**Interactive plush walking puppy: product brief**

**Who and why**
- For children from 3 years who want a dog to take for a walk. Sold by a toy brand, assembled by a contract factory.
- The child holds a hand control on a corded leash. One command starts a walk, another a song.
- While it walks, the puppy wags its tail and swings its head. It must feel like a soft toy.

**Volume and cost**
- 50,000 a year.
- Factory cost at most €9 without cells, for a shelf price near €30.

**Size and mass**
- Puppy within 250 mm long, 180 mm wide and 230 mm high, head straight.
- Under 600 g with cells.
- At least 650 mm of free leash.

**Performance**
- At least 50 mm/s on tile, laminate or parquet.
- Replaceable AA cells, 4.5 V in all. About 2 W in use, 4 hours of play per set.
- The head can be posed by hand through at least 80 degrees.

**Abuse**
- 30 N on a paw, sideways or fore and aft.
- 90 N pull on the head, eyes, nose, collar fittings and leash.
- 2 N m twist on the head.
- A child may hold the legs while it tries to walk. Nothing may break.
- Drop from 850 mm onto a hard floor.

**Safety and surroundings**
- EN 71-1 and EN IEC 62115.
- Cells reachable only with a tool; the fastener stays with the toy.
- No fingers, fur or filling in the mechanism.
- Dry rooms, 5 to 35 °C. Wiped clean, never washed.
- One switch that cuts all power.

# The design

**What the brief asks of the mechanism**

The puppy is estimated at 470 g, or 4.6 N. In one turn of a walking crank the returning paws slide about 120 mm over the floor under half the weight. With friction of 0.5 that takes 2.3 × 0.5 × 120 / 2π = 22 mN m. Hands are much stronger than walking: 30 N on a paw and 2 N m on the head set the sizes of the structure.

**1. One motor for legs, tail and neck**

Separate motors for tail and neck would add 2 × 23 g, two reducers and two drivers. The €9 limit speaks against them. One 130-size motor turns a crankshaft, and everything else follows through links, slots and gears. The motor lies across a gearbox 40 mm wide, parallel to the crankshaft, so no bevel or worm stage is needed.

**2. A quiet reduction of 92:1**

- The belt gives 3:1 and the spur stages 3:1, 3:1 and 3.4:1, so 7,500 rpm becomes 82 rpm. A belt keeps gear teeth out of the fastest and loudest stage.
- At 60 % efficiency the crank gets 0.8 × 92 × 0.6 = 44 mN m, twice what the sliding paws need.
- Acetal and nylon wheels alternate. The ten-tooth pinions have a profile shift of 0.4, which nearly removes undercut.
- The wheels between belt and crankshaft are pressed on 2 mm steel pins that run in the housing. At this load and speed, ball bearings would only add cost.

**3. Front paws that lift, rear paws that rock**

Four legs on fixed hips would only scrub to and fro, unless each sole held a one-way roller. Instead each front leg hangs on a crank pin of 3 mm throw and slides on a fixed post 12 mm below the crankshaft.

- The paw is 60 mm below the post, so it swings 2 × 3 × 60/12 = 30 mm and lifts 6 mm.
- A 109 mm link from the same crank pin rocks the rear leg through a 14 mm arm, which gives about 31 mm at the paw.
- The cranks stand half a turn apart, so diagonal legs move together. Without slip the speed is 60 mm × 1.36 Hz = 82 mm/s.
- The soles are hard, smooth PP because the returning paws slide. A gripping elastomer would hold them back.

**4. Legs that a child can hold and push**

- A spring-loaded dog on the square crankshaft lets go at an estimated 0.11 N m, five times the walking torque and meant to lie below damage. The spring gives about 17 N (2.15 N/mm over 7.8 mm), and clips in the shaft take its thrust.
- With only the post as fulcrum, 30 N at 12 mm above the floor would put 30 × 48/12 = 120 N on the crank pin. Lugs on the gearbox stop the leg at the end of its swing, 24 mm below the crankshaft. The pin then takes 30 × 36/24 = 45 N. Lugs under the hips stop the rear legs.
- Pushed sideways, legs lean on brackets, pads or the cranks. The screw at the rear hip then takes 30 × 72/12 = 180 N over about 4 mm of full thread, about 5.5 MPa of shear.

**5. A tail that bends, driven by one rear leg**

A slotted arm on the left rear leg lifts a slider, whose pin rocks the tail rod about 17 degrees each way. The tail's core is a nylon leaf 1 mm thick, so a hand bends it aside before it strains the pins.

**6. A head that swings along but yields to a hand**

- A half-speed eccentric of 3 mm throw acts on a 15.3 mm arm and swings the neck 11 degrees each way.
- With the head fixed to the neck, 2 N m would put 131 N on the 3 mm drive pin. At a 1.75 mm lever that is about 86 MPa, beyond acetal.
- The skull therefore sits on the neck under a squeezed, greased O-ring that slips at an estimated 0.12 N m. The pin then sees 8 N.
- A keel on the skull meets the gearbox after 90 degrees in all. It takes 2 N m as 133 N at a 15 mm lever.

**7. Cells low in the belly**

Three AA cells lie across the belly with their axes 46 mm above the floor. On top of the gearbox they would lie about 57 mm higher and raise the centre of mass by 8 mm, under a head that is already heavy. Stops catch each cell's shoulder, so its nub can't flatten the contact in a fall. The door's screw stays in the door.

**8. Fur that moves without opening a gap**

The plush is stretched over pads and sewn. At each leg hole a knit band joins the coat to the sleeve and forms a tuck that rolls with the leg. Foam rings keep the sleeves plump; bonded wadding fills the head, paws and tail. Under the fur, ABS shells and the gearbox's walls hold fur and filling away from the gears.

**9. Electrics with no wire across a moving joint**

- The board sits on the gearbox and the speaker in the right shell. The leash has three cores and is anchored at both ends by crimped stops.
- The slide switch cuts the whole supply. The supply and the motor each have a resettable fuse.
- The battery socket has another pitch than the rest, so its plug fits nowhere else.

**Making 50,000 a year**

- *Housings, skull, legs, handle:* injection-moulded ABS, mostly with 1.5 mm walls and 0.6 to 0.8 degrees of draft. The gearbox parts at the middle plane, where neck and tail shafts are laid in.
- *Gears, cranks, links:* moulded acetal or PA6; the large wheels are cored to even out the walls.
- *Crankshaft:* 3 mm square key steel, sawn and grooved. The square drives the hubs without keys.
- *Buckle:* zinc die casting, for thin bars that must carry 90 N.
- *Contacts:* stamped spring strip. *Knit, foam, strap, label:* cut on steel-rule dies.
- *Shared pieces:* front legs, cranks, links and soles are the same left and right, which saves moulds.
- *Bought:* motor, belt, pins, clips, O-ring, screws, speaker, switches, plugs, lock washers, wadding.

**Putting it together**

1. Build the drive in the right gearbox half. Add the battery box and close the left half; its 2 mm funnels catch the gear pins.
2. Press on the left crank against a shim, which sets the end play. Fit links, legs, board, leash and shells. Run the bare chassis here, as the coat later hides it.
3. Glue on the belly frame, pad the body, pull on the coat, close and glue it. Screw on the soles and add the collar.
4. Close the skull round the loose friction cap, set it on the neck and drive the cap's screw through the crown. Pull on the finished face.
5. Close the handle; fit cells, door and flap.

The owner changes only the cells. The handle opens by its three screws; repairs inside the puppy mean cutting seams.

**Check against the brief**

- *Size:* met; about 224 × 160 × 201 mm, within 250 × 180 × 230.
- *Mass:* met by estimate, 470 g of 600; to be weighed.
- *Leash:* met; about 740 mm for the 650 asked.
- *Speed:* to be tested. Slip should leave 60 to 70 mm/s of the 82. Below 50, the head must get lighter.
- *Tail and head motion:* met; about 17 and 11 degrees each way.
- *Walk and song commands:* not shown yet. Buttons and speaker are drawn; the board's chip and its software are still to be designed.
- *Power:* 0.45 A × 4.5 V = 2 W by estimate; the current is to be measured. *Four hours:* to be tested, as 1.8 Ah leaves an AA cell little margin. If the cells fall short, the motor must draw less.
- *Head posing:* met; 90 degrees with the neck centred, against 80.
- *30 N on a paw:* the hip's threads see 5.5 MPa in ABS that yields near 40, the crank pins 45 × 4.1/13 = 14 MPa in acetal that yields near 65; the whole leg is to be tested.
- *90 N pulls:* eye and nose stems see 90/9.1 = 10 MPa. Lock washers, seams, skull, buckle, collar stitching and leash anchors are to be tested.
- *2 N m on the head:* the keel's bending under 133 N is to be worked out at its root, then tested.
- *Held legs:* to be tested; the slip torque depends on grease, and the gear teeth's stress at it has yet to be calculated.
- *Drop, EN 71-1, EN IEC 62115, soft feel, 5 to 35 °C, wiping:* to be tested.
- *Tool-only cells, captive screw, single switch:* met. A screw shuts the door; it comes free after 5.2 mm and its retainer stops it at 6.1. The switch sits in the cells' only positive lead.
- *No fingers, fur or filling in the mechanism:* to be tested. The gearbox has openings for the tail and its slider, and cranks and links run outside it, under the coat.
- *Cost:* not costed; parts, moulds and sewing must be priced against the €9 before release. One motor, plain bearings and shared left and right pieces serve it.

Trade-offs I accept:

- The head's weight tips the body an estimated 6.5 degrees onto the lifted paw, so the puppy waddles and its paws slide. On a gripping floor it will hardly advance.
- The last gear pair reaches a contact ratio of only 1.3 once load takes up the bearing play.
- A long slip of the clutch can trip the motor's fuse, and the walk then pauses.

design.py (build123d, millimetres) builds the pieces and their assembly, and ends with product, the parts list, where each made piece names the folder of its shop programs. Its other words: bodies: what moves as one, the first standing still; joins: how the copies of a body hold; joints: a tree, each at 0 in the pose drawn; stops: copies that meet at the end of a range; loops: pins that close a linkage; couples: gears, screws, belts and cables; springs: their two ends; cables: drawn only; order: each copy with the way it comes from, and how far; show: about six seconds of the product at work; slings: cloth or cord fast to two bodies; yearly: how many are made in a year; spec: the ratings, loads, sizes and flows of such a product; drives: what moves each axis; balances: it walks, flies, swims or balances. Part 1 of 3:

FILE: design.py
"""Plush walking puppy on a corded leash. It faces -y; its left side is +x.

One motor turns a crankshaft through a belt, three spur stages and a slip clutch. The cranks step the front legs, side links rock the
rear legs, the left rear leg wags the tail, and a half-speed eccentric swings the neck. The head sits on the neck by friction.

Pieces that turn about x, or are moulded along it, are drawn as seen from the left: their X is the puppy's y, their Y its z.
"""

import functools
import math

from build123d import *


LEFT, RIGHT, UP, DOWN, FORE, AFT = (1, 0, 0), (-1, 0, 0), (0, 0, 1), (0, 0, -1), (0, -1, 0), (0, 1, 0)

# ---------------------------------------------------------------- Axes
LEG_X, FRONT_Y, REAR_Y = 26.5, -48, 60
CRANK, THROW = (FRONT_Y, 72), 3
GUIDE_DROP = 12  # the front leg slides on a post this far under the crankshaft
GUIDE = (FRONT_Y, CRANK[1] - GUIDE_DROP)
HIP, HIP_ARM, LINK_LENGTH = (REAR_Y, 72), 14, 109
SLIDER_Y = REAR_Y - HIP_ARM
TAIL_Y, TAIL_Z, TAIL_ARM = 65, 88, 10
NECK_Y, NECK_ARM, NECK_THROW = -57, 15.3, 3
HEAD_TURN, HEAD_RANGE = -10, 90

# ---------------------------------------------------------------- Fur
# A plush form: its stuffed lobes; its middle (y, z, and how far its spine runs back from there); its proportions; its locks of long pile.
# A lobe: centre y and z, half width, half length, half height, fullness in profile, fullness across, tilt.
FUR = 1.5
NECK_D, NECK_TOP = 56, 118
BODY = (((4, 66, 41, 68, 36, 2.6, 2.8, 6),  # trunk
         (-43, 54, 48, 33, 36, 2.7, 3, 3),  # chest
         (53, 71, 48, 33, 42, 2.8, 2.8, 6),  # haunches
         (NECK_Y, 105, NECK_D / 2, NECK_D / 2, 70, 2, 2, 0)), (-30, 72, 85), (48, 36, 56), 0)
HEAD = (((-64, 155, 46, 39, 46, 2.2, 2.5, 18),  # crown
         (-68, 126, 44, 46, 28, 2.6, 2.4, 16),  # cheeks
         (-108, 128, 35, 25, 30, 2.4, 2.4, -12),  # muzzle
         (-78, 167, 46, 21, 18, 2, 2.6, 0)), (-80, 144, 0), (46, 54, 52), 0)  # brow
LEG = (((0, 42, 19, 19, 70, 2, 2, 0),  # shank
        (-7, 13, 21, 25, 12, 2.8, 2.4, 0)), (-2, 20, 0), (20, 24, 32), 0)  # paw
TAIL = (((TAIL_Y, 112, 15.5, 15.5, 38, 2, 2, 0), (60, 134, 17, 17, 27, 2, 2, 30), (46, 151, 17, 24, 17, 2, 2, -35),
         (34, 160, 17, 17, 16, 2, 2, 0)), (55, 141, 0), (17, 26, 36), 0)
EAR = (((3, -5, 18, 38, 38, 2.3, 2.6, 0), (-2, 16, 14, 29, 36, 2.3, 2.6, 0)), (0, 4, 0), (17, 37, 47), 46)
LOCK_ROOT, LOCK_DEPTH = (-4, 95), 0.025  # the ears' long pile as locks that fan out from above
LINING_DEPTHS = (12, 6.6)
LINING = (tuple((y, z, deep, *rest) for deep, (y, z, _, *rest) in zip(LINING_DEPTHS, EAR[0])), EAR[1], (LINING_DEPTHS[0], *EAR[2][1:]), EAR[3])
EAR_AT, EAR_TOE, EAR_FLARE = (57.3, -80, 132), -15, 5
LEG_HOLE, TAIL_HOLE, HEAD_HOLE, CORD_HOLE = 39, 31.5, 63, 4
CUFF_Z, LEG_SKIN_TOP = 4, {"outer": 54, "inner": 46}
TRICOT = 0.5  # the knit of the leg folds and the tail's lining
FOLDS = {"front": (FRONT_Y, 26.5, 9, -20), "rear": (REAR_Y, 39, 11, 30)}  # the leg hole's rim: place, mean height, rise, way of the rise
TAIL_ROOT_Z, TAIL_SLANT = 100.5, 26
TAIL_LINING_Z, TAIL_LINING_Y, TAIL_LINING_D, TAIL_SLOT = 118, 64.5, 29, (3, 9)
BELLY_Z = (10, 50)
FLAP_X, FLAP_Y, FLAP_NOTCH = 33, (-24, 46), 42
FLAP_GAP, FLAP_RISE = 0.55, -0.018  # sewn at the front, it lifts over its tape at the rear
TAPE_X, TAPE_Y, TAPE_THICK = 9, (39.5, 45), 1.2
LEG_PAD, PAW_FILL_Z = (22, 6, 41), 25  # bore, thickness and top of the foam round each leg
CHEST_FILL, HAUNCH_FILL = (38, (-59, -25.5), 45), (20, (44, 71), 50)  # half width, from and to, top

# ---------------------------------------------------------------- Face and collar
EYE_WAY, NOSE_WAY = (28, -21, 13), (0, -51, -3)  # seen from the middle of the head
EYE_D, EYE_HIGH = 15, 5
DIMPLE_DEEP, DIMPLE_R, DIMPLE_FLARE = 1, 3, 11  # eyes and nose draw the fur into dimples
NOSE_OUTLINE = ((0, -8), (6, -4.5), (9, 2), (6.5, 6), (0, 7), (-6.5, 6), (-9, 2), (-6, -4.5))
NOSE_RINGS = ((1, 0), (0.97, 0.25), (0.89, 0.5), (0.74, 0.73), (0.52, 0.9), (0.22, 1))  # share of the outline, share of the height
NOSE_HIGH = 7
STEM_D, STEM_ROOT, STEM_LONG, STEM_HOLE = 3.4, 4.3, 7, 4.5
BARB_D, BARB_PITCH, BARB_Z, BARBS = 4.2, 1.3, -2.7, 3  # ratchet rings; the washer locks behind the second
PINCHED = 1.2  # the fur between an eye and its washer
COLLAR_AT, COLLAR_TILT = (0, -58, 93), 19
COLLAR_WIDE, COLLAR_THICK, COLLAR_HOLE = 11, 1.5, 3
COLLAR_R, COLLAR_FLATS = (32.2, 33.2), (4, 2, 4)  # its two half turns; straight at the start, at the nape and at the tip
COLLAR_ENDS = ((19, 30, 8), (30, 30, 4))  # both ends follow the ring: radius, angle, straight run
STUD_X, STUD_D, BUCKLE_HALF, BUCKLE_BAR = -2, 2.3, 8, 1.8
BUCKLE_RAIL, BUCKLE_FACE = COLLAR_WIDE / 2 + 0.3, -2 * (COLLAR_R[1] - COLLAR_R[0]) - 0.05

# ---------------------------------------------------------------- Mouldings and screws
WALL, DRAFT, PIN_DRAFT, PLAY, LEAD_IN = 1.5, 0.8, 0.6, 0.2, 0.3
SCREW_D, PILOT_D, PASS_D, HEAD_ROOM, FLANGE_D = 2.6, 2.1, 2.9, 5.4, 8  # 2.6 tapping screws
FUNNEL = 1  # a lead-in that has to find its part unseen
POST_D, TUBE_D, SEAT_Z, WELL_Z = 5.2, 8, 3, 7.2

# ---------------------------------------------------------------- Gearbox
CASE_X, CASE_FRONT, CASE_BOTTOM, CASE_TOP, CASE_WAIST, TOWER_REAR = 20, -66.5, 55.5, 96.5, 88, -48
FLOOR_X, ROOT_X = CASE_X - WALL, CASE_X - 0.7  # bosses and ribs start inside the wall
HAUNCH_Y, HAUNCH_Z = (41.5, 78), 50.5  # under the hips the gearbox reaches lower, to carry the rear legs' stops
CASE = ((CASE_FRONT, CASE_BOTTOM, 5), (HAUNCH_Y[0], CASE_BOTTOM, 1), (HAUNCH_Y[0], HAUNCH_Z, 3), (HAUNCH_Y[1], HAUNCH_Z, 3),
        (72, 70, 8), (72, 92, 3), (62, CASE_TOP, 4), (41, CASE_TOP, 4),
        (31, CASE_WAIST, 3), (-26, CASE_WAIST, 3), (-32, 92.5, 4), (-42.5, 92.5, 1), (-42.5, 105, 3), (TOWER_REAR, 110, 3),
        (TOWER_REAR, NECK_TOP, 2.5), (CASE_FRONT, NECK_TOP, 2.5))
CASE_SCREWS = ((-61.5, 60.5), (-47, 97.5), (-8, 83.2), (31, 60.3), (67.2, 79))
SHELL_SCREWS, SHELL_POST_X, SHELL_PILOT = ((-24, 81), (35, 83)), 30, 6.7
RIB = 1.4
HOOK_X, HOOK = 13, ((0.3, -3.3), (4.9, -3.3), (4.9, 1), (3.1, 1), (3.1, -1.6), (0.3, -1.6))  # from the battery box's upper edge
POST_RIB_Y, POST_RIB_X = 3.2, 15  # a rib at each side of a leg post, inside
LEG_STOP = ((CASE_BOTTOM - 0.1, 0), (54, 13), (48, 17.5))  # the sloping inner edge of its cheeks (z, x)
LEG_STOP_PLATE, LEG_STOP_CHEEK, LUG, LUG_HIGH, LUG_GAP = 2.6, 2.2, 3.2, 3, 0.25
HIP_STOP = ((HAUNCH_Y[0], 55), (50, 55), (55, 53.1), (65, 53.1), (68.5, 55), (HAUNCH_Y[1], 55))  # its upper edge dips under the side link's eye
HIP_STOP_INSET, HIP_LUG_HIGH, HIP_LUG_TIP, HIP_LUG_SLOPE = 0.4, 2.4, 1.2, 55  # the lugs' backs slope away from the leg's sleeve
BELT_WINDOW = ((-21.5, 61, 3), (4, 61, 2), (6, 67.8), (12.5, 67.8, 2), (12.5, 74.4, 2), (4.2, 74.4), (4.2, 82.5, 3), (-2.2, 82.5, 3), (-2.2, 75),
               (-21.5, 75, 3))
COVER_SCREW, COVER_LEDGE = (1, 79.3), 1.2
ANCHOR_X, ANCHOR_Z, ANCHOR_WIDE = (-3, 7), (94, 95.8), 5.6  # the leash's anchor: its length from the seam, its roof, its room

# ---------------------------------------------------------------- Motor and gears
MOTOR = (9, 71)
MOTOR_D, MOTOR_FLATS, MOTOR_LONG, MOTOR_SHAFT, MOTOR_BOSS, MOTOR_TAGS = 20.4, 15.4, 25.1, 11.8, 6.15, 15.2  # 130 size
MOTOR_X, CRADLE_X, CRADLE_WALL, MOTOR_RIB_X = FLOOR_X - 0.1 - MOTOR_LONG, 6, 2, 4
BELT, BELT_X, SMALL_PITCH, LARGE_PITCH, PULLEY_WIDE = 1.2, -13.7, 5, 15, 3.8
FINE, COARSE, SHIFT = 0.5, 0.6, 0.4  # modules, profile shift
PINION_TOOTH, WHEEL_TOOTH, DEDENDUM = (1, 0.02), (1.1, 0.16), 1.4  # addendum and thinning, in modules
OUTPUT_CLOSER = 0.08  # the last pair stands closer, as its load parts it by 0.2 of bearing play: it then runs at a contact ratio of 1.3
PINION, WHEEL, OUTPUT, NECK_PINION, NECK_WHEEL = 10, 30, 34, 14, 28  # teeth
THIRD_WAY, SECOND_WAY, FIRST_WAY, NECK_WAY = -22, 5, 10, 45  # each axis as seen from the next nearer the crankshaft
PIN_D, PIN_LONG, PIN_X, PIN_RUN, PIN_BOSS = 2, 35, -19, 2.1, 4.4
PIN_FUNNEL, PIN_FUNNEL_BOSS, PIN_FUNNEL_X = 2, 7.2, 7  # the left bearings catch a pin that leans 2.2
KNURL_D, KNURL_Z = 2.03, (3.5, 20.5)  # the knurl's crests stand at 2.2 and cut into the bore; drawn plain
PULLEY_BORE = 1.94  # on the motor's knurled shaft, which is drawn plain
FIRST_X = (BELT_X - PULLEY_WIDE / 2, BELT_X + PULLEY_WIDE / 2, -7.1)  # back and face of the wheel, end of the pinion
SECOND_X, THIRD_X, OUTPUT_X = (-10.5, -7.5, -3.2), (-6.7, -3.7, 1.5), (-3, 1)
NECK_GEAR_X, NECK_PINION_X = (-12.6, -9.6), (-11.7, -8.5)  # the eccentric passes behind the pinion, clear of the end play of both
PULLEY_CORING, WHEEL_CORING = (2.2, 5.6, 2.1), (2.2, 5.4, 1.3)  # inner and outer radius, depth
OUTPUT_CORING, NECK_CORING = (5, 7.6, 1.5), (2.2, 6.2, -1.3)

# ---------------------------------------------------------------- Crankshaft and clutch
SHAFT, SHAFT_END, SHAFT_SEAT, SHAFT_TIP = 3, 20.9, 6, (2.8, 1)  # square key steel
SHAFT_PRESS, CORNER_RELIEF = 2.96, 0.35  # the hubs grip on the flats only, strained by 1.3 %
CLIP_X, CLIP_GROOVE, CLIP = 13, (3.2, 0.65), (7, 0.6, 2.85)  # DIN 6799 3.2: the clips take the spring's thrust off the hubs
SPRING_SEAT = (4.3, 9, 0.8)  # ISO 7089 M4
SPRING_END = CLIP_X - SPRING_SEAT[2]
CRANK_D, HUB_D, HUB_X, HUB_PLAY = 13, 8, 14.2, 0.15
SLEEVE_D, DOG_D, DOG_HUB_D, DOG_X, DOG_RIBS, DOG_TRAVEL = 6.4, 12.4, 6.2, 2.8, 6, 1.2
DOG_RIB = ((-1.86, 0.2), (-0.3, -0.7), (0.3, -0.7), (1.86, 0.2))  # section from the output gear's face: ramps of 30 degrees
SPRING_D, SPRING_WIRE, SPRING_COILS, SPRING_FREE = 8.1, 0.8, 5, 17.2  # 17 N as fitted: greased, the clutch lets go at 0.11 N m

# ---------------------------------------------------------------- Legs and links
LINK_X, LINK_THICK, LINK_WIDE, LINK_EYE = 22.6, 2.2, 7, 8.8
LINK_RIB = (2.4, 2.2)  # width and height
LEG_THICK, SHANK, SHANK_RIB, SHOULDER_D = 3, 14, (1.8, 9.5), 7.8
HORN, HORN_PAD = 17, 12  # over the hip, the rear leg leans on a pad of the gearbox
LEG_FACE, PIN_END = LINK_X + LINK_THICK, LEG_X + LEG_THICK / 2 + PLAY
FOOT_Z, FOOT_Y, FOOT_X, SOLE_SEAT = (4.5, 7), 12, 11.5, 2.7
SOLE = ((0, -3, 25, 14), (1.4, -4, 26, 27), (CUFF_Z - 0.8, -5, 27, 35))  # height, middle, width, length: it rolls as the leg swings
SOLE_FLANGE, SOLE_BOSS_D, SOLE_CORING = 3, 9, (1.8, -2, 22, 16)  # the coring: floor, middle, width, length
TOE_WAYS, TOE_Y, TOE_R, TOE_D, TOE_DEEP = (-128, -90, -52), -2, 13, 5, 2.5

# ---------------------------------------------------------------- Neck and tail drives
ECCENTRIC_D, DRIVE_PIN = 10, 3
YOKE_X, YOKE_Z, YOKE_CHEEK = (-18.3, -16.8), (77.4, 85.5), (1.8, 3)
LEVER_Z, LEVER_D, NECK_SHAFT_D, NECK_BORE = (86, 88.5), 12.5, 10, 5.6
NECK_RIB = 2.4  # over and under the lever: they take a pull or a push on the head
HEAD_SEAT_Z, SEAT_THICK = 134, 2.5
O_RING, O_RING_GAP = (16, 2), 1.6  # squeezed by a fifth it presses with 78 N: greased (0.12), at radii of 9 and 3.8, the head slips at 0.12 N m
CAP_Z, CAP_D, CAP_THICK, CAP_HUB_D, CAP_GROOVE = HEAD_SEAT_Z + SEAT_THICK + 0.5, 23, 2.8, 9, 2.7
NECK_POST_D, NECK_FLATS, NECK_END_Z = 6, 4.6, CAP_Z + 3
SLIDER_THICK, SLIDER_BOTTOM, SLIDER_BAR, SLIDER_TRAVEL = 3, 65, (3.4, 2.2), 3.4  # its bar under and over the pin; 1.2 stays free under the roof
SLIDER_SLOT, GROOVE_X = (7.8, 4.6), {True: 14.5, False: 4}  # in the left wall; where the groove's ribs end, left and right
TAIL_SHAFT_D, TAIL_COLLAR_D, TAIL_RIB_Y, TAIL_END_Y, BLADE_THICK = 4, 6.5, 55, 72.8, 1
TAIL_BLADE = ((59.5, TAIL_Z - 1), (65.5, TAIL_Z - 1), (67.5, 124, 30), (58, 146, 30), (43, 159, 1.5), (40.5, 156, 1.5), (54, 143, 26), (62, 123, 26))
TAIL_BUTTON = (8, 12, 1.2)  # on the blade, under the lining's slot
TAIL_WINDOW = ((58.5, 67.5), (TAIL_Z + 3, TAIL_Z + 11))

# ---------------------------------------------------------------- Shells
SHELL_INSET, SHELL_CROWN, SHELL_TOP = FUR + 0.05, 0.7, 114
ARCHES = ((-1, -60, 72, 0), (22, -75, 87, 0.4), (60, -76, 88, 1.1))  # at each x: front end, rear end, draft
ARCH_Z, FLANK_Y = (65, 47, 61), (-21, 33)  # over the front legs, the battery box and the rear legs
TAIL_NOTCH, TAIL_NOTCH_X = ((45, 130), (45, 104), (52, 100.5), (95, 80), (95, 130)), 23
SPEAKER, SPEAKER_D, SPEAKER_X, GRILLE_R, GRILLE_D = (5, 68), 27, 34, 7, 2.5
SHELL_RIBS = ((-21, CASE_WAIST), (43, CASE_TOP))  # they rest on the gearbox
CORD_Y, CORD_D, CORD_STOP_LONG = -8, 2.5, 3
SKULL_X, SKULL_R, SKULL_BOTTOM, SKULL_TOP = 21, 10, NECK_TOP + 0.8, 180
SKULL = ((-74, 100), (-34, 100), (-34, SKULL_TOP, 30), (-92, SKULL_TOP, 24), (-92, 150, 24))
SKULL_SCREWS, SKULL_RIB_Y, DRIVER_HOLE = ((-79, 146), (-44, 153), (-70, 168)), 7.5, 6
CAGE_RIB, CAGE_HIGH = 1, 4.5
CUP_D, CUP_WALL, CUP_Z = HEAD_HOLE - 0.1, 1.2, 90
KEEL_X, KEEL_Z, KEEL_REAR, KEEL_BACK = 4.4, 112, -33.5, ((-31.5, SKULL_BOTTOM + 1), (-31.5, 134), (-35, 138))

# ---------------------------------------------------------------- Battery box and main board
BOX_AT, BOX_HIGH, BOX_HALF, ANNEX = (0, 5, 37.5), 18, (29.4, 24), (12.5, 32.6)
BOX_TAB, BOX_PIN = (20, 2.8), 4
FRAME_TOP, FRAME_FLANGE, FRAME_LEDGE = 44, 5, 0.6
CELL_D, CELL_LONG, CELL_PITCH, CELL_Z = 14.3, 50.3, 14.6, 8.7  # AA, IEC LR6
CELLS = ((-1, -1), (0, 1), (1, -1))  # place in the row, and the side of the plus pole
BAY_X, BAY_Y, PLUS_STOP_X, DOOR_Z, DOOR_EAR = 27.6, 22.2, 24.3, (-0.7, 1.5), (4.5, 3.8)
DOOR_SCREW, DOOR_TABS, DOOR_TAB_WIDE, DOOR_TAB_Z = (6, 27.7), (-12, 12), 8, (1.3, 2.6)
DOOR_SCREW_LONG, CAPTIVE_NECK = 14, (1.9, 8.8)  # it backs out 6.1 before it meets its retainer; 5.2 frees it from the box
RETAINER, DOOR_SCREW_PASS = (2, 4.8, 0.5), 3.1
SWITCH_AT, SWITCH_SIZE, KNOB, SWITCH_TRAVEL, SWITCH_PITCH = (-4.3, 27.5, 3), (12.7, 6.7, 6.4), (3.9, 2.9, 5), 2.2, 4.7  # SS-12D10
STRIP, STRIP_R, CONTACT_Z, CONTACT_HIGH, CONTACT_FLAT, CONTACT_SLOT = 0.2, 0.8, 1.9, 14.4, 4.2, (6.55, 1)
WING_ANGLE, WING_LONG = 21, 2.15
LEAF_ANGLE, LEAF_ROOT, LEAF_LONG, LEAF_WIDE, LEAF_GAP = 17, 1.4, 7.6, 4.6, 0.8
TAG_WIDE, TAG_RISE, TAG_END, TAG_HOLE = 2.6, 1.6, 2.2, 1
BOARD_AT, BOARD_SIZE, BOARD_THICK, BOARD_X = (7, 72), (42, 23), 1.2, 27.8  # the pins behind it clear the side link
BOARD_SCREWS = ((-8.5, 7.5), (8.5, 7.5))
SERIES, PLUG_OUT = {"PH": (2, 7.6, 4.8, 0.95), "EH": (2.5, 8.2, 4.2, 1.25)}, 2  # JST: pitch, depth, height, side wall
# Poles, end of the board, place, series: the battery's plug fits no other socket
SOCKETS = {"leash": (3, -1, 0.5, "PH"), "speaker": (2, -1, -7.6, "PH"), "motor": (2, 1, 0.2, "PH"), "battery": (2, 1, -7.6, "EH")}

# ---------------------------------------------------------------- Handle
HANDLE_AT, HANDLE_HALF, HANDLE_WALL = (28, -170), 10, 1.7
BUTTON_ROOTS, CORD_ROOT, CORD_WAY = ((30, 26), (18.6, 29.6)), (-25, 24.5), 126
DRUM_RIM = (*BUTTON_ROOTS, (4, 31.5), (-12, 30), CORD_ROOT, (-34, 14.5), (-38, 1), (-36, -11), (-28, -22), (-15, -30.5), (0, -35), (14, -36.5))
HANDLE_RIM = (*DRUM_RIM, (25, -37.5), (35, -42.5), (45, -46.5), (56, -46.5), (65, -41), (69, -29), (67, -13), (61, 1.5), (51, 13.5), (40, 21))
GRIP_HOLE = ((36.5, 3), (38, 11), (43, 14), (50, 9), (57, 0), (60.5, -9), (62, -16), (64.3, -23), (64.5, -31), (61.5, -38.5), (54.5, -42.5),
             (45.5, -42.3), (37.5, -38.5), (33.5, -30), (35, -14))
RIM_PROFILE = ((0, 0), (0.1, 2.2), (0.35, 4.4), (0.9, 6.5), (1.9, 8.3), (3.4, 9.5), (5.5, HANDLE_HALF))  # inset, height
DRUM_ROOM = (*DRUM_RIM, (24, -36), (31, -32), (32.5, -22), (35, -12), (36.8, -3), (35.5, 6), (37, 14), (36.5, 21.5))
GRIP_ROOTS = (((26, -30), 4.4, (32.6, -37.7), 1.3), ((32, 17), 4.8, (39.3, 17.2), 1.7))  # coring
HANDLE_SCREWS = ((-22, -9), (19, -23), (-3, 19))
LABEL = ((-28, 2), (-23, 13), (-12, 22), (1, 25), (16, 23.5), (26, 19), (30, 11), (29.5, -6), (27.5, -19), (22, -26), (12, -28), (0, -27),
         (-13, -22), (-22, -14), (-27, -6))
LABEL_THICK = 0.2
EYELET, EYELET_TURN, EYELET_SIZE, EYELET_HOLE = (-0.5, -37.7), -12, (4.8, 6, 3), 2.2
BUTTON_D, BUTTON_OUT = 5.5, 4.5
BUTTON_BACK, BUTTON_FLANGE, BUTTON_TRAVEL, TACT_HIGH = 3.7, (7.5, 1.2), 0.25, 5
BUTTON_BOARD, CORD_PADS = (21, 16, 1.6), ((0, 3.25), (0, -3.25), (0, 0))


# ---------------------------------------------------------------- Worked out from the sizes
def step(at, way, length):
    return at[0] + length * math.cos(math.radians(way)), at[1] + length * math.sin(math.radians(way))


def spread(length, draft=PIN_DRAFT):
    return abs(length) * math.tan(math.radians(draft))


def meshed(turn, teeth, way, other):
    """How far the wheel with the other number of teeth is turned, which lies that way from this one."""
    return way + 180 + 180 / other + (way - turn) * teeth / other


def hip_angle(pin):
    """The rear leg's angle when the crank pin of its side stands at pin."""
    far = math.dist(pin, HIP)
    inside = math.acos((far ** 2 + HIP_ARM ** 2 - LINK_LENGTH ** 2) / (2 * far * HIP_ARM))
    return math.degrees(math.atan2(HIP[1] - pin[1], HIP[0] - pin[0]) + inside) - 90


def neck_d(z):
    return NECK_SHAFT_D - 2 * spread(z - LEVER_Z[1])


THIRD = step(CRANK, THIRD_WAY, COARSE * (PINION + OUTPUT) / 2 - OUTPUT_CLOSER)
SECOND = step(THIRD, SECOND_WAY, FINE * (PINION + WHEEL) / 2)
FIRST = step(SECOND, FIRST_WAY, FINE * (PINION + WHEEL) / 2)
NECK_GEAR = step(CRANK, NECK_WAY, COARSE * (NECK_PINION + NECK_WHEEL) / 2)
GEAR_AXES = (FIRST, SECOND, THIRD, NECK_GEAR)
THIRD_TURN = meshed(0, OUTPUT, THIRD_WAY, PINION)
SECOND_TURN = meshed(THIRD_TURN, WHEEL, SECOND_WAY, PINION)
FIRST_TURN = meshed(SECOND_TURN, WHEEL, FIRST_WAY, PINION)
CRANK_PIN = {s: (CRANK[0], CRANK[1] - s * THROW) for s in (1, -1)}
LEG_SWING = math.asin(THROW / GUIDE_DROP)
HIP_SWING = {s: math.asin(((LINK_LENGTH + s * THROW) ** 2 - math.dist(CRANK, HIP) ** 2 - HIP_ARM ** 2) / (2 * math.dist(CRANK, HIP) * HIP_ARM))
             for s in (1, -1)}  # aft and fore, at the crank's dead centres
TAG_LONG = TAG_RISE + math.pi / 2 * (STRIP_R + STRIP / 2) + TAG_END
HIP_TURN = {s: hip_angle(CRANK_PIN[s]) for s in (1, -1)}
LINK_PIN = {s: step(HIP, HIP_TURN[s] - 90, HIP_ARM) for s in (1, -1)}
SLIDER_PIN_Z = HIP[1] - HIP_ARM * math.tan(math.radians(HIP_TURN[1]))
KEEL_Y = NECK_Y + (TOWER_REAR - spread(15, DRAFT) - NECK_Y) / math.cos(math.radians(HEAD_RANGE / 2)) + spread(KEEL_X, HEAD_RANGE / 2)
TAIL_CUT = Plane((0, TAIL_Y, TAIL_ROOT_Z)).rotated((-TAIL_SLANT, 0, 0))
BUTTON_PITCH = math.dist(*BUTTON_ROOTS)
BUTTON_MID = (Vector(BUTTON_ROOTS[0]) + Vector(BUTTON_ROOTS[1])) / 2
BUTTON_ROW = (Vector(BUTTON_ROOTS[1]) - Vector(BUTTON_ROOTS[0])).normalized()
BUTTON_PLANE = Plane(BUTTON_MID, x_dir=BUTTON_ROW, z_dir=(BUTTON_ROW.Y, -BUTTON_ROW.X, 0))
CORD_PLANE = Plane((*CORD_ROOT, 0), z_dir=(*step((0, 0), CORD_WAY, 1), 0))


# ---------------------------------------------------------------- Outlines
def level(z):
    return Plane.XY.offset(z)


def winding(corners):
    """1 if the corners run anticlockwise, else -1."""
    return 1 if sum(a[0] * b[1] - a[1] * b[0] for a, b in zip(corners, corners[1:] + corners[:1])) > 0 else -1


def shape(corners):
    """A flat outline through corners (x, y), or (x, y, radius) where it is rounded."""
    face = Face(Wire.make_polygon([c[:2] for c in corners][::winding(corners)]))
    for x, y, radius in (c for c in corners if len(c) > 2):
        face = face.fillet_2d(radius, [face.vertices().sort_by_distance((x, y, 0))[0]])
    return face


def oblong(xs, ys, radius=None):
    return shape([(x, y, radius)[:3 if radius else 2] for x, y in ((xs[0], ys[0]), (xs[1], ys[0]), (xs[1], ys[1]), (xs[0], ys[1]))])


def square(side):
    return oblong((-side / 2, side / 2), (-side / 2, side / 2))


def belt_line(a, ra, b, rb):
    """What a line drawn tight round two circles encloses."""
    way = math.degrees(math.atan2(b[1] - a[1], b[0] - a[0]))
    lean = math.degrees(math.acos((ra - rb) / math.dist(a, b)))
    p, q, r, s = step(a, way + lean, ra), step(a, way - lean, ra), step(b, way - lean, rb), step(b, way + lean, rb)
    return Face(Wire([Edge.make_three_point_arc(p, step(a, way + 180, ra), q), Edge.make_line(q, r),
                      Edge.make_three_point_arc(r, step(b, way, rb), s), Edge.make_line(s, p)]))


def slot(a, b, wide):
    return belt_line(a, wide / 2, b, wide / 2)


def grown(face, by):
    return Face(face.outer_wire().offset_2d(by, Kind.INTERSECTION))


def half_section(*corners):
    """An outline (r, z) to be revolved about Z."""
    return Face(Wire.make_polygon([(r, 0, z) for r, z in corners]))


def bend(start, way, radius, angle, length, thick):
    """Side view of a strip that starts at start, heading that way, bends to its left and runs on straight."""
    centre = step(start, way + 90, radius + thick)
    inner, outer = ([step(centre, way - 90 + angle * f, r) for f in (0, 0.5, 1)] for r in (radius, radius + thick))
    path = (inner[2], *(step(side[2], way + angle, length) for side in (inner, outer)), outer[2])
    return Face(Wire([Edge.make_three_point_arc(*inner), *(Edge.make_line(a, b) for a, b in zip(path, path[1:])),
                      Edge.make_three_point_arc(*outer), Edge.make_line(outer[0], inner[0])]))


def teeth(module, count, shift, turn=0.0):
    """A spur gear's outline: 20 degree involute, with a tooth turned that far from X."""
    pitch, pressure = module * count / 2, math.radians(20)
    addendum, thinning = PINION_TOOTH if shift > 0 else WHEEL_TOOTH
    base, root, tip = pitch * math.cos(pressure), pitch + module * (shift - DEDENDUM), pitch + module * (shift + addendum)

    def involute(angle):
        return math.tan(angle) - angle

    def at(r, flank, tooth):
        half = (math.pi / 2 + 2 * shift * math.tan(pressure) - thinning) / count + involute(pressure) - involute(math.acos(min(base / r, 1)))
        return step((0, 0), turn + 360 * tooth / count + flank * math.degrees(half), r)

    low, edges = max(base, root), []
    for k in range(count):
        for flank in (-1, 1):
            edges.append(Edge.make_three_point_arc(*(at(r, flank, k) for r in (low, 0.6 * low + 0.4 * tip, tip))))
            if root < low:
                edges.append(Edge.make_line(at(root, flank, k), at(low, flank, k)))
        edges += [Edge.make_line(at(tip, -1, k), at(tip, 1, k)), Edge.make_line(at(root, 1, k), at(root, -1, k + 1))]
    return Face(Wire(edges))


def fork(reach, wide):
    """Two prongs along X round a drive pin."""
    gap = (DRIVE_PIN + PLAY) / 2
    prong = ((0, wide), (reach + 2.3, gap + WALL), (reach + 2.3, gap + 0.4), (reach + 1.9, gap + spread(4)), (reach - 2.2, gap))
    return shape([*((x, -y) for x, y in prong), *reversed(prong)])


# ---------------------------------------------------------------- Features that pieces and their moulds share
def block(xs, ys, zs):
    return Solid.make_box(abs(xs[1] - xs[0]), abs(ys[1] - ys[0]), abs(zs[1] - zs[0]), Plane((min(xs), min(ys), min(zs))))


def rod(start, way, d, length):
    return Solid.make_cylinder(d / 2, length, Plane(start, z_dir=way))


def peg(at, d, root, tip, draft=0.0):
    """A round post or hole along Z, d across at its tip and wider by the draft at its root."""
    way, length = UP if tip > root else DOWN, abs(tip - root)
    if not draft:
        return rod((*at, root), way, d, length)
    return Solid.make_cone(d / 2 + spread(length, draft), d / 2, length, Plane((*at, root), z_dir=way))


def slab(face, root, tip, draft=0.0):
    """The outline raised along Z from root to tip, narrowing by the draft."""
    base, way = level(root) * face, Vector(0, 0, tip - root)
    return Solid.extrude_taper(base if tip > root else -base, way, draft) if draft else Solid.extrude(base, way)


def rib(xs, ys, root, tip):
    """A drafted rib along Z with those sizes at its tip."""
    more = spread(tip - root)
    return slab(oblong((xs[0] - more, xs[1] + more), (ys[0] - more, ys[1] + more)), root, tip, PIN_DRAFT)


def led_in(body, size, near):
    """Chamfers the edge of a rib's tip that lies nearest to that point."""
    tip = body.faces().sort_by(Axis.Z)[0]
    return body.chamfer(size, None, [tip.edges().sort_by_distance((*near, tip.center().Z))[0]])


def tray(face, high, radius):
    """An outline raised with draft, its top edge rounded."""
    body = slab(face, 0, high, DRAFT)
    return body.fillet(radius, body.faces().sort_by(Axis.Z)[-1].edges())


def rims(part, d, z):
    """The round edges of that diameter at that height."""
    return [e for e in part.edges().filter_by(GeomType.CIRCLE) if abs(2 * e.radius - d) < 0.01 and abs(e.arc_center.Z - z) < 0.01]


def pilot(at, mouth, floor):
    return peg(at, PILOT_D - 0.05, mouth, floor, PIN_DRAFT)


def screw_tubes(places, outside):
    """Bosses that stand on a half shell's floor and end at its seam."""
    return [peg(at, TUBE_D - 0.4, outside - 0.7, 0, PIN_DRAFT) for at in places]


def screw_wells(places, outside, floor):
    return [peg(at, HEAD_ROOM, outside + 1, floor, PIN_DRAFT) for at in places]


def screw_seats(places, outside):
    """In the half that takes the screw heads: counterbores, passages, and recesses for the other half's spigots."""
    add(screw_wells(places, outside, SEAT_Z), mode=Mode.SUBTRACT)
    with Locations(*places):
        Hole(PASS_D / 2, SEAT_Z + 1)
        Hole((POST_D + PLAY) / 2, 1.1)


def screw_pilots(places, deep):
    """In the half that takes the threads: spigots with a lead-in, and their pilot holes."""
    r = POST_D / 2
    spigot = Solid.revolve(half_section((0, 0.5), (0, -1), (r - LEAD_IN, -1), (r, LEAD_IN - 1), (r, 0.5)), 360, Axis.Z)
    with Locations(*places):
        add(spigot)
    add([pilot(at, -2, deep) for at in places], mode=Mode.SUBTRACT)


def other_side(piece, plane=Plane.YZ):
    with BuildPart() as part:
        mirror(piece, about=plane)
    return part.part


# ---------------------------------------------------------------- Plush forms
def fullness(form, x, y, z):
    """Under 1 inside the form, over 1 outside."""
    total = 0
    for cy, cz, wide, long, high, n, m, tilt in form[0]:
        sin, cos = math.sin(math.radians(tilt)), math.cos(math.radians(tilt))
        v, w = (y - cy) * cos + (z - cz) * sin, (z - cz) * cos - (y - cy) * sin
        total += ((abs(v / long) ** n + abs(w / high) ** n) ** (m / n) + abs(x / wide) ** m + 1e-9) ** (-10 / m)
    locks = form[3] and LOCK_DEPTH * min(1, max(0, 50 - z) / 70) * math.cos(form[3] * math.atan2(y - LOCK_ROOT[0], LOCK_ROOT[1] - z))
    return total ** -0.1 * (1 + locks)


def dimpled(form, dimples, x, y, z):
    """The form's fullness with the fur drawn toward each of these planes."""
    total, at = fullness(form, x, y, z), (abs(x), y, z)
    for origin, normal in dimples:
        high = sum((p - o) * n for p, o, n in zip(at, origin, normal))
        share = math.exp(-(max(math.dist(at, origin) - DIMPLE_R, 0) / DIMPLE_FLARE) ** 2)
        total += share * (1 + high / form[2][0] - total)
    return total


def on_fur(form, way, dimples=()):
    """The point of the fur that lies that way from the form's middle, and the normal there."""
    (y, z, spine), way, low, high = form[1], tuple(Vector(way).normalized()), 0, 160
    start = (0, y + spine * max(way[1], 0) ** 2, z)
    for _ in range(18):
        reach = (low + high) / 2
        point = [p + reach * d for p, d in zip(start, way)]
        low, high = (reach, high) if dimpled(form, dimples, *point) < 1 else (low, reach)

    def beside(axis, by):
        return dimpled(form, dimples, *(p + by * (i == axis) for i, p in enumerate(point)))

    return Vector(point), Vector([beside(axis, 0.3) - beside(axis, -0.3) for axis in range(3)]).normalized()


@functools.cache
def sections(form):
    """Rows of points over the form's left half, which run a little past its seam."""
    (wide, long, high), count = form[2], 49 if form[3] or form[1][2] else 41 if form[2][0] > 30 else 29
    steps = [1.15 * (2 * i / (count - 1) - 1) for i in range(count)]
    dimples = [(tuple(plane.origin), tuple(plane.z_dir)) for plane in STEM_PLANES if form is HEAD]
    return [[on_fur(form, ((1 - u * u - v * v) * wide, 2 * u * long, 2 * v * high), dimples) for v in steps] for u in steps]


@functools.cache
def pad(form, inset=0.0, crown=0.0, rise=0.0):
    """The form's left half, lofted that far under the fur. A crown deepens the inset away from the seam, for draft; a rise deepens it along y."""
    rows = [[p - n * (inset + crown * math.tanh(p.X / 10) + rise * p.Y) for p, n in row] for row in sections(form)]
    surface = Shell.make_loft([Wire([Edge.make_spline(row, parameters=list(range(len(row))))]) for row in rows]).faces()[0]
    return min(block((0, 100), (-200, 200), (-100, 300)).split(surface, Keep.ALL), key=lambda s: s.volume)


@functools.cache
def layer(form, outer=0.0, inner=FUR, crown=0.0, rise=0.0):
    """The left half of a wall between two insets."""
    outside, inside = (pad(form, inset, crown, rise).faces().sort_by(SortBy.AREA)[-1] for inset in (outer, inner))
    return Solid(Shell([outside, inside, Face(outside.outer_wire(), [inside.outer_wire()])]))


def trim(xs, ys, zs):
    extrude(level(zs[0]) * oblong(xs, ys), zs[1] - zs[0], mode=Mode.INTERSECT)


def punch(*holes):
    add([rod(*hole) for hole in holes], mode=Mode.SUBTRACT)


def stem_plane(way):
    point, normal = on_fur(HEAD, way)
    return Plane(point - normal * DIMPLE_DEEP, x_dir=Vector(UP).cross(normal), z_dir=normal)


def box_plan(more=0.0):
    """The battery box seen from below, with its annex."""
    (x, y), (annex_x, annex_y), r = (size + more for size in BOX_HALF), (size + more for size in ANNEX), 1.5 + more
    return ((-x, -y, r), (x, -y, r), (x, y, r), (annex_x, y), (annex_x, annex_y, r), (-annex_x, annex_y, r), (-annex_x, y), (-x, y, r))


EYE_PLANES = [stem_plane((s * EYE_WAY[0], *EYE_WAY[1:])) for s in (1, -1)]
NOSE_PLANE = stem_plane(NOSE_WAY)
STEM_PLANES = (EYE_PLANES[0], NOSE_PLANE)
BELLY_WINDOW = [(x, BOX_AT[1] + y) for x, y, *_ in box_plan()]

# Openings in the left panels: start, way, diameter, depth
BODY_HOLES = (*(((LEG_X, y, 0), UP, LEG_HOLE, 62) for y in (FRONT_Y, REAR_Y)),
              ((0, TAIL_Y, 130), DOWN, TAIL_HOLE, 45), ((0, CORD_Y, 110), DOWN, CORD_HOLE, 20))
HEAD_HOLES = (((0, NECK_Y, 80), UP, HEAD_HOLE, 50),
              *((plane.from_local_coords((0, 0, 3)), -plane.z_dir, STEM_HOLE, 11) for plane in STEM_PLANES))
FLAP_HOLE = ((LEG_X, REAR_Y, 0), UP, FLAP_NOTCH, 60)


# ---------------------------------------------------------------- Skins and filling
@functools.cache
def make_body_skin_left():
    with BuildPart() as skin:
        add(layer(BODY))
        extrude(level(NECK_TOP) * oblong((-1, 60), (-100, 0)), 80, mode=Mode.SUBTRACT)
        punch(*BODY_HOLES)
        extrude(level(BELLY_Z[0]) * shape(BELLY_WINDOW), BELLY_Z[1] - BELLY_Z[0], mode=Mode.SUBTRACT)
    return skin.part


def make_body_skin_right():
    return other_side(make_body_skin_left())


@functools.cache
def make_head_skin_left():
    with BuildPart() as skin:
        add(layer(HEAD))
        punch(*HEAD_HOLES)
    return skin.part


def make_head_skin_right():
    return other_side(make_head_skin_left())


@functools.cache
def make_tail_skin_left():
    with BuildPart() as skin:
        add(layer(TAIL))
        extrude(TAIL_CUT * square(80), -60, mode=Mode.SUBTRACT)
    return skin.part


def make_tail_skin_right():
    return other_side(make_tail_skin_left())


@functools.cache
def leg_skin(half):
    with BuildPart() as skin:
        add(layer(LEG))
        trim((-1, 40), (-50, 50), (CUFF_Z, LEG_SKIN_TOP[half]))
    return skin.part


def make_outer_leg_skin_left():
    return leg_skin("outer")


def make_outer_leg_skin_right():
    return other_side(leg_skin("outer"))


def make_inner_leg_skin_left():
    return other_side(leg_skin("inner"))


def make_inner_leg_skin_right():
    return leg_skin("inner")


def fold_edge(which, way):
    """Height of a leg fold's lower edge, that way from the leg's axis."""
    _, mean, rise, top_way = FOLDS[which]
    return mean + rise * math.cos(math.radians(way - top_way))


def leg_fold(which):
    """A band of knit, sewn to the rim of a leg hole and to the top of the sleeve, which stands up inside the body.

    Band and sleeve make a tuck that rolls as the leg moves. A front leg has 30 of spare cloth and needs 12; behind a rear leg the knit also stretches.
    """
    (_, mean, rise, way), r = FOLDS[which], LEG_HOLE / 2
    rim = Plane((0, 0, mean), z_dir=(*step((0, 0), way, -rise), r - TRICOT / 2))
    with BuildPart() as fold:
        with BuildSketch():
            Circle(r)
            Circle(r - TRICOT, mode=Mode.SUBTRACT)
        extrude(amount=LEG_SKIN_TOP["outer"])
        extrude(level(LEG_SKIN_TOP["inner"]) * oblong((-r - 1, 0), (-r - 1, r + 1)), LEG_SKIN_TOP["outer"], mode=Mode.SUBTRACT)
        split(bisect_by=rim)
    return fold.part


def make_front_leg_fold_left():
    return leg_fold("front")


def make_front_leg_fold_right():
    return other_side(leg_fold("front"))


def make_rear_leg_fold_left():
    return leg_fold("rear")


def make_rear_leg_fold_right():
    return other_side(leg_fold("rear"))


def make_tail_lining():
    """It shuts the filling in the tail; the blade passes its slot."""
    with BuildPart() as lining:
        with BuildSketch():
            Circle(TAIL_LINING_D / 2)
            SlotOverall(TAIL_SLOT[1], TAIL_SLOT[0], rotation=90, mode=Mode.SUBTRACT)
        extrude(amount=TRICOT)
    return lining.part


def make_ear_left():
    """The ears are two panels without filling; their thickness is their long pile."""
    with BuildPart() as ear:
        add(layer(EAR))
    return ear.part


def make_ear_right():
    return other_side(make_ear_left())


def make_ear_lining_left():
    return other_side(make_ear_lining_right())


def make_ear_lining_right():
    with BuildPart() as lining:
        add(layer(LINING))
    return lining.part


def make_belly_flap():
    with BuildPart() as flap:
        add(layer(BODY, -FLAP_GAP - FUR, -FLAP_GAP, rise=FLAP_RISE))
        trim((-1, FLAP_X), FLAP_Y, (0, CASE_BOTTOM))
        punch(FLAP_HOLE)
        mirror(about=Plane.YZ)
    return flap.part


def make_belly_tape():
    with BuildPart() as tape:
        add(layer(BODY, -TAPE_THICK - 0.05, -0.05))
        trim((-1, TAPE_X), TAPE_Y, (0, CASE_BOTTOM))
        mirror(about=Plane.YZ)
    return tape.part


@functools.cache
def make_head_filling_left():
    with BuildPart() as filling:
        add(pad(HEAD, FUR + 0.1))
        add(peg((0, NECK_Y), HEAD_HOLE + 0.1, 80, SKULL_BOTTOM + WALL + 0.5), mode=Mode.SUBTRACT)
        add(Plane.YZ.offset(-0.1) * (skull_form(-PLAY) & over(SKULL_BOTTOM)), mode=Mode.SUBTRACT)
        extrude(Plane.YZ * grown(keel_web(), PLAY), KEEL_X + PLAY, both=True, mode=Mode.SUBTRACT)
        add([plane * peg((0, 0), EYE_D + 0.4, 3, -STEM_LONG - 0.5) for plane in STEM_PLANES], mode=Mode.SUBTRACT)
    return filling.part


def make_head_filling_right():
    return other_side(make_head_filling_left())


def make_leg_pad():
    """A strip of foam, closed to a ring that grips the leg's ribs: it keeps the sleeve plump and upright."""
    inside, thick, top = LEG_PAD
    with BuildPart() as leg_pad:
        with BuildSketch(level(FOOT_Z[1])):
            Circle(inside / 2 + thick)
            Circle(inside / 2, mode=Mode.SUBTRACT)
        extrude(amount=top - FOOT_Z[1])
    return leg_pad.part


def make_paw_filling():
    with BuildPart() as filling:
        add(pad(LEG, FUR + 0.1))
        trim((-1, 40), (-50, -LEG_PAD[0] / 2 - LEG_PAD[1]), (FOOT_Z[1], PAW_FILL_Z))
        mirror(about=Plane.YZ)
    return filling.part


def body_filling(half, ys, top, leg_y):
    """Wadding behind the fur between two legs, where the shells stop."""
    with BuildPart() as filling:
        add(pad(BODY, FUR + 0.1))
        trim((-1, half), ys, (0, top))
        punch(((LEG_X, leg_y, 0), UP, LEG_HOLE + PLAY, top + 1))
        mirror(about=Plane.YZ)
    return filling.part


def make_chest_filling():
    return body_filling(*CHEST_FILL, FRONT_Y)


def make_haunch_filling():
    return body_filling(*HAUNCH_FILL, REAR_Y)


@functools.cache
def make_tail_filling_left():
    with BuildPart() as filling:
        add(pad(TAIL, FUR + 0.1))
        trim((-1, 40), (0, 100), (TAIL_LINING_Z + TRICOT, 200))
        extrude(Plane.YZ * grown(shape(TAIL_BLADE), 0.1), BLADE_THICK / 2 + 0.1, both=True, mode=Mode.SUBTRACT)
    return filling.part


def make_tail_filling_right():
    return other_side(make_tail_filling_left())


# ---------------------------------------------------------------- Face and collar
def eye_section(inset):
    ball = (EYE_D ** 2 / 4 + (EYE_HIGH - 1) ** 2) / (2 * (EYE_HIGH - 1))
    r, edge = EYE_D / 2 - inset, math.degrees(math.acos((EYE_D / 2 - inset) / (ball - inset)))
    arc = [step((0, EYE_HIGH - ball), way, ball - inset) for way in (edge, (edge + 90) / 2, 90)]
    path = (arc[2], (0, -inset), (r, -inset), arc[0])
    return Plane.XZ * Face(Wire([Edge.make_three_point_arc(*arc), *(Edge.make_line(a, b) for a, b in zip(path, path[1:]))]))


def stem(root):
    """A safety stem: a plain root through the fur, then ratchet rings for the lock washer."""
    r, crest = STEM_D / 2, BARB_D / 2
    rings = [(radius, BARB_Z - k * BARB_PITCH) for k in range(BARBS) for radius in (r, crest)]
    return half_section((0, root), (STEM_ROOT / 2 + spread(root + FUR), root), (STEM_ROOT / 2, -FUR), (r, -FUR - 0.5), *rings,
                        (r - LEAD_IN, -STEM_LONG), (0, -STEM_LONG))


def make_eye():
    with BuildPart() as eye:
        revolve(eye_section(0))
        revolve(eye_section(WALL), mode=Mode.SUBTRACT)
        revolve(stem(EYE_HIGH - 1))
    return eye.part


def nose_sections(inset):
    size, high = 1 - inset / 8, NOSE_HIGH - inset
    rings = [[(x * f * size, y * f * size, z * high - 0.5 * (inset > 0 and z == 0)) for x, y in NOSE_OUTLINE] for f, z in NOSE_RINGS]
    return [Face(Wire([Edge.make_spline(ring, periodic=True)])) for ring in rings]


def make_nose():
    with BuildPart() as nose:
        loft(nose_sections(0))
        loft(nose_sections(WALL), mode=Mode.SUBTRACT)
        revolve(stem(NOSE_HIGH - 1))
    return nose.part


def make_lock_washer():
    """As wide as the eye: its rim pinches the fur against the eye's, and its three fingers lock behind a ring of the stem."""
    bore, lip = STEM_D / 2 + 0.02, BARB_Z - BARB_PITCH + PINCHED + 0.02
    with BuildPart() as washer:
        revolve(half_section((bore, lip), (2.3, lip + 1.2), (4.5, 0), (EYE_D / 2, 0), (EYE_D / 2, -1), (4.8, -1), (2.6, lip)))
        with BuildSketch(), PolarLocations(2.5, 3):
            Rectangle(3.6, 0.3)
        extrude(amount=-STEM_LONG, mode=Mode.SUBTRACT)
    return washer.part


def make_collar():
    """Both ends run 12 and more past the buckle and are stitched to the ring there, so the buckle is shut in a sewn loop."""
    (first, middle, end), (inner, outer) = COLLAR_FLATS, COLLAR_ENDS
    under = -2 * (COLLAR_R[1] - COLLAR_R[0])
    with BuildPart() as collar:
        with BuildSketch(Plane.XZ):
            add(bend((first - middle / 2, 0), 0, *inner, COLLAR_THICK).mirror(Plane.YZ))
            add(oblong((middle / 2 - first, middle / 2), (0, COLLAR_THICK)))
            add(bend((middle / 2, 0), 0, COLLAR_R[0], 180, middle, COLLAR_THICK))
            add(bend((-middle / 2, 2 * (COLLAR_R[0] + COLLAR_THICK)), 180, COLLAR_R[1], 180, end, COLLAR_THICK))
            add(bend((end - middle / 2, under), 0, *outer, COLLAR_THICK))
        extrude(amount=COLLAR_WIDE / 2, both=True)
        with Locations((STUD_X, 0)):
            Hole(COLLAR_HOLE / 2, 2 * COLLAR_THICK)
    return collar.part


def strap_passage():
    return slab(oblong((STUD_X - 2.5, STUD_X + 2.5), (-BUCKLE_RAIL, BUCKLE_RAIL)), BUCKLE_FACE, COLLAR_THICK + 0.05, 2)


def make_buckle():
    """A stud buckle: both layers of the strap lie under its end bars and over its middle bar."""
    with BuildPart() as buckle:
        with BuildSketch(level(BUCKLE_FACE)), Locations((STUD_X, 0)):
            RectangleRounded(2 * BUCKLE_HALF, 2 * (BUCKLE_RAIL + BUCKLE_BAR), 2.5)
            RectangleRounded(2 * BUCKLE_HALF - 4, 2 * BUCKLE_RAIL, 0.8, mode=Mode.SUBTRACT)
        extrude(amount=-BUCKLE_BAR)
        chamfer(buckle.faces().sort_by(Axis.Z)[0].outer_wire().edges(), 0.5)
        with BuildSketch(level(BUCKLE_FACE)), Locations((STUD_X, 0)):
            Rectangle(3, 2 * (BUCKLE_RAIL + BUCKLE_BAR - 0.1))
        extrude(amount=COLLAR_THICK + RIB - BUCKLE_FACE, taper=2)
        add(strap_passage(), mode=Mode.SUBTRACT)
        add(peg((STUD_X, 0), STUD_D, COLLAR_THICK + 0.1, BUCKLE_FACE - 1.2, 1))
    return buckle.part

# ---------------------------------------------------------------- Gearbox
def motor_section(more=0.0):
    half, flat = MOTOR_D / 2 + more, MOTOR_FLATS / 2 + more
    x = math.sqrt(half ** 2 - flat ** 2)
    return Face(Wire([Edge.make_three_point_arc((x, -flat), (half, 0), (x, flat)), Edge.make_line((x, flat), (-x, flat)),
                      Edge.make_three_point_arc((-x, flat), (-half, 0), (-x, -flat)), Edge.make_line((-x, -flat), (x, -flat))]))


def case_notches():
    """Half-round seats and openings in the seam: neck shaft, tail rod and its blade, and the battery box's pin."""
    return [rod((NECK_Y, NECK_TOP - 3, 0), (0, 1, 0), neck_d(NECK_TOP - WALL) + PLAY, 5),
            rod((TAIL_Y, TAIL_Z, 0), (1, 0, 0), TAIL_SHAFT_D + PLAY, 10),
            slab(oblong(*TAIL_WINDOW), -1, 5.5, 2),
            rod((BOX_AT[1], CASE_BOTTOM - 1, 0), (0, 1, 0), BOX_PIN + PLAY, 3)]


def post_coring():
    """From inside: under the leg posts, and up the shell posts."""
    return [*(peg(at, 4.6, FLOOR_X - 1, CASE_X + 1) for at in (GUIDE, HIP)), *(pilot(at, 16, SHELL_POST_X - SHELL_PILOT) for at in SHELL_SCREWS)]


def gear_bearings(axes, boss_end, floor, boss=PIN_BOSS):
    add([peg(at, boss, ROOT_X, boss_end, PIN_DRAFT) for at in axes])
    add([peg(at, PIN_RUN, boss_end, floor) for at in axes], mode=Mode.SUBTRACT)


def motor_rib(way):
    """One of four that hold the motor upright against the belt's pull until the left half's cradle takes it."""
    face = (MOTOR_FLATS if way % 180 else MOTOR_D) / 2 + 0.25
    return Pos(MOTOR) * Rot(Z=way) * led_in(rib((face, face + 3), (-0.8, 0.8), ROOT_X, -MOTOR_RIB_X), FUNNEL, (0, 0))


def leg_swing(more, low, top):
    """What a front leg sweeps between those heights, and more to each side."""
    sides = [(SHANK / 2 / math.cos(LEG_SWING) + (GUIDE[1] - z) * math.tan(LEG_SWING) + LUG_GAP + more, z) for z in (low, top)]
    return shape([*((FRONT_Y + y, z) for y, z in sides), *((FRONT_Y - y, z) for y, z in reversed(sides))])


def leg_stop():
    """A bracket under the guide post, which spares the crank: a front leg that is pushed inward leans on its plate."""
    return slab(grown(leg_swing(LUG, LEG_STOP[-1][0], CASE_BOTTOM + 1), spread(LEG_FACE)), 0, LEG_FACE, PIN_DRAFT)


def leg_lugs():
    low = LEG_STOP[-1][0]
    pair = leg_swing(LUG - 0.05, low + 0.05, CASE_BOTTOM) - leg_swing(0, low - 1, CASE_BOTTOM + 1)
    return [slab(lug, LEG_FACE, LEG_FACE + LUG_HIGH, PIN_DRAFT) for lug in pair.faces()]


def hip_edge(s, z):
    """How far aft (s = 1) or fore a rear leg may reach at that height."""
    return REAR_Y + s * (SHANK / 2 / math.cos(HIP_SWING[s]) + LUG_GAP) + (HIP[1] - z) * math.tan(HIP_SWING[s])


def hip_stop():
    """A shelf with two lugs. A rear leg that is pushed fore or aft meets one at the end of its swing, which spares the side link and the tail's drive."""
    (front, _), (rear, top), root, tip = HIP_STOP[0], HIP_STOP[-1], CASE_X - 3, LEG_FACE + HIP_LUG_HIGH
    outline = shape((*HIP_STOP, (rear, HAUNCH_Z), (front, HAUNCH_Z))) & grown(shape(CASE), -HIP_STOP_INSET)
    swing = shape([(hip_edge(s, z), z) for s, z in ((1, HAUNCH_Z), (1, top + 1), (-1, top + 1), (-1, HAUNCH_Z))])
    with BuildPart() as stop:
        add(slab(outline.face(), root, tip, PIN_DRAFT))
        add(slab(grown(swing, spread(HIP_LUG_HIGH)), tip, LEG_FACE, PIN_DRAFT), mode=Mode.SUBTRACT)
        for s in (1, -1):
            crest, run = hip_edge(s, HAUNCH_Z) + s * HIP_LUG_TIP, s * spread(tip - CASE_X, HIP_LUG_SLOPE)
            extrude(Plane.XZ * shape(((crest, tip), (crest + run, tip), (crest + run, CASE_X))), top + 1, (0, 1, 0), mode=Mode.SUBTRACT)
    return stop.part


def anchor_room():
    """The cord stop slides in from the seam's side; the shells close the slot over it."""
    (start, end), (under, top) = ANCHOR_X, ANCHOR_Z
    room = slab(oblong((CORD_Y - ANCHOR_WIDE / 2, CORD_Y + ANCHOR_WIDE / 2), (CASE_WAIST + 0.1, under)), start - 0.5, end - WALL, PIN_DRAFT)
    return [room, Plane.XZ * slab(slot((CORD_Y, start - 2), (CORD_Y, 0), CORD_D + PLAY), 0.5 - under, -top - 0.5)]


def slider_slot():
    long, wide = SLIDER_SLOT
    return slab(slot((SLIDER_Y, HIP[1] - long / 2), (SLIDER_Y, HIP[1] + long / 2), wide), FLOOR_X - PLAY, CASE_X + 1)


def belt_window():
    return slab(shape(BELT_WINDOW), FLOOR_X, CASE_X + 1)
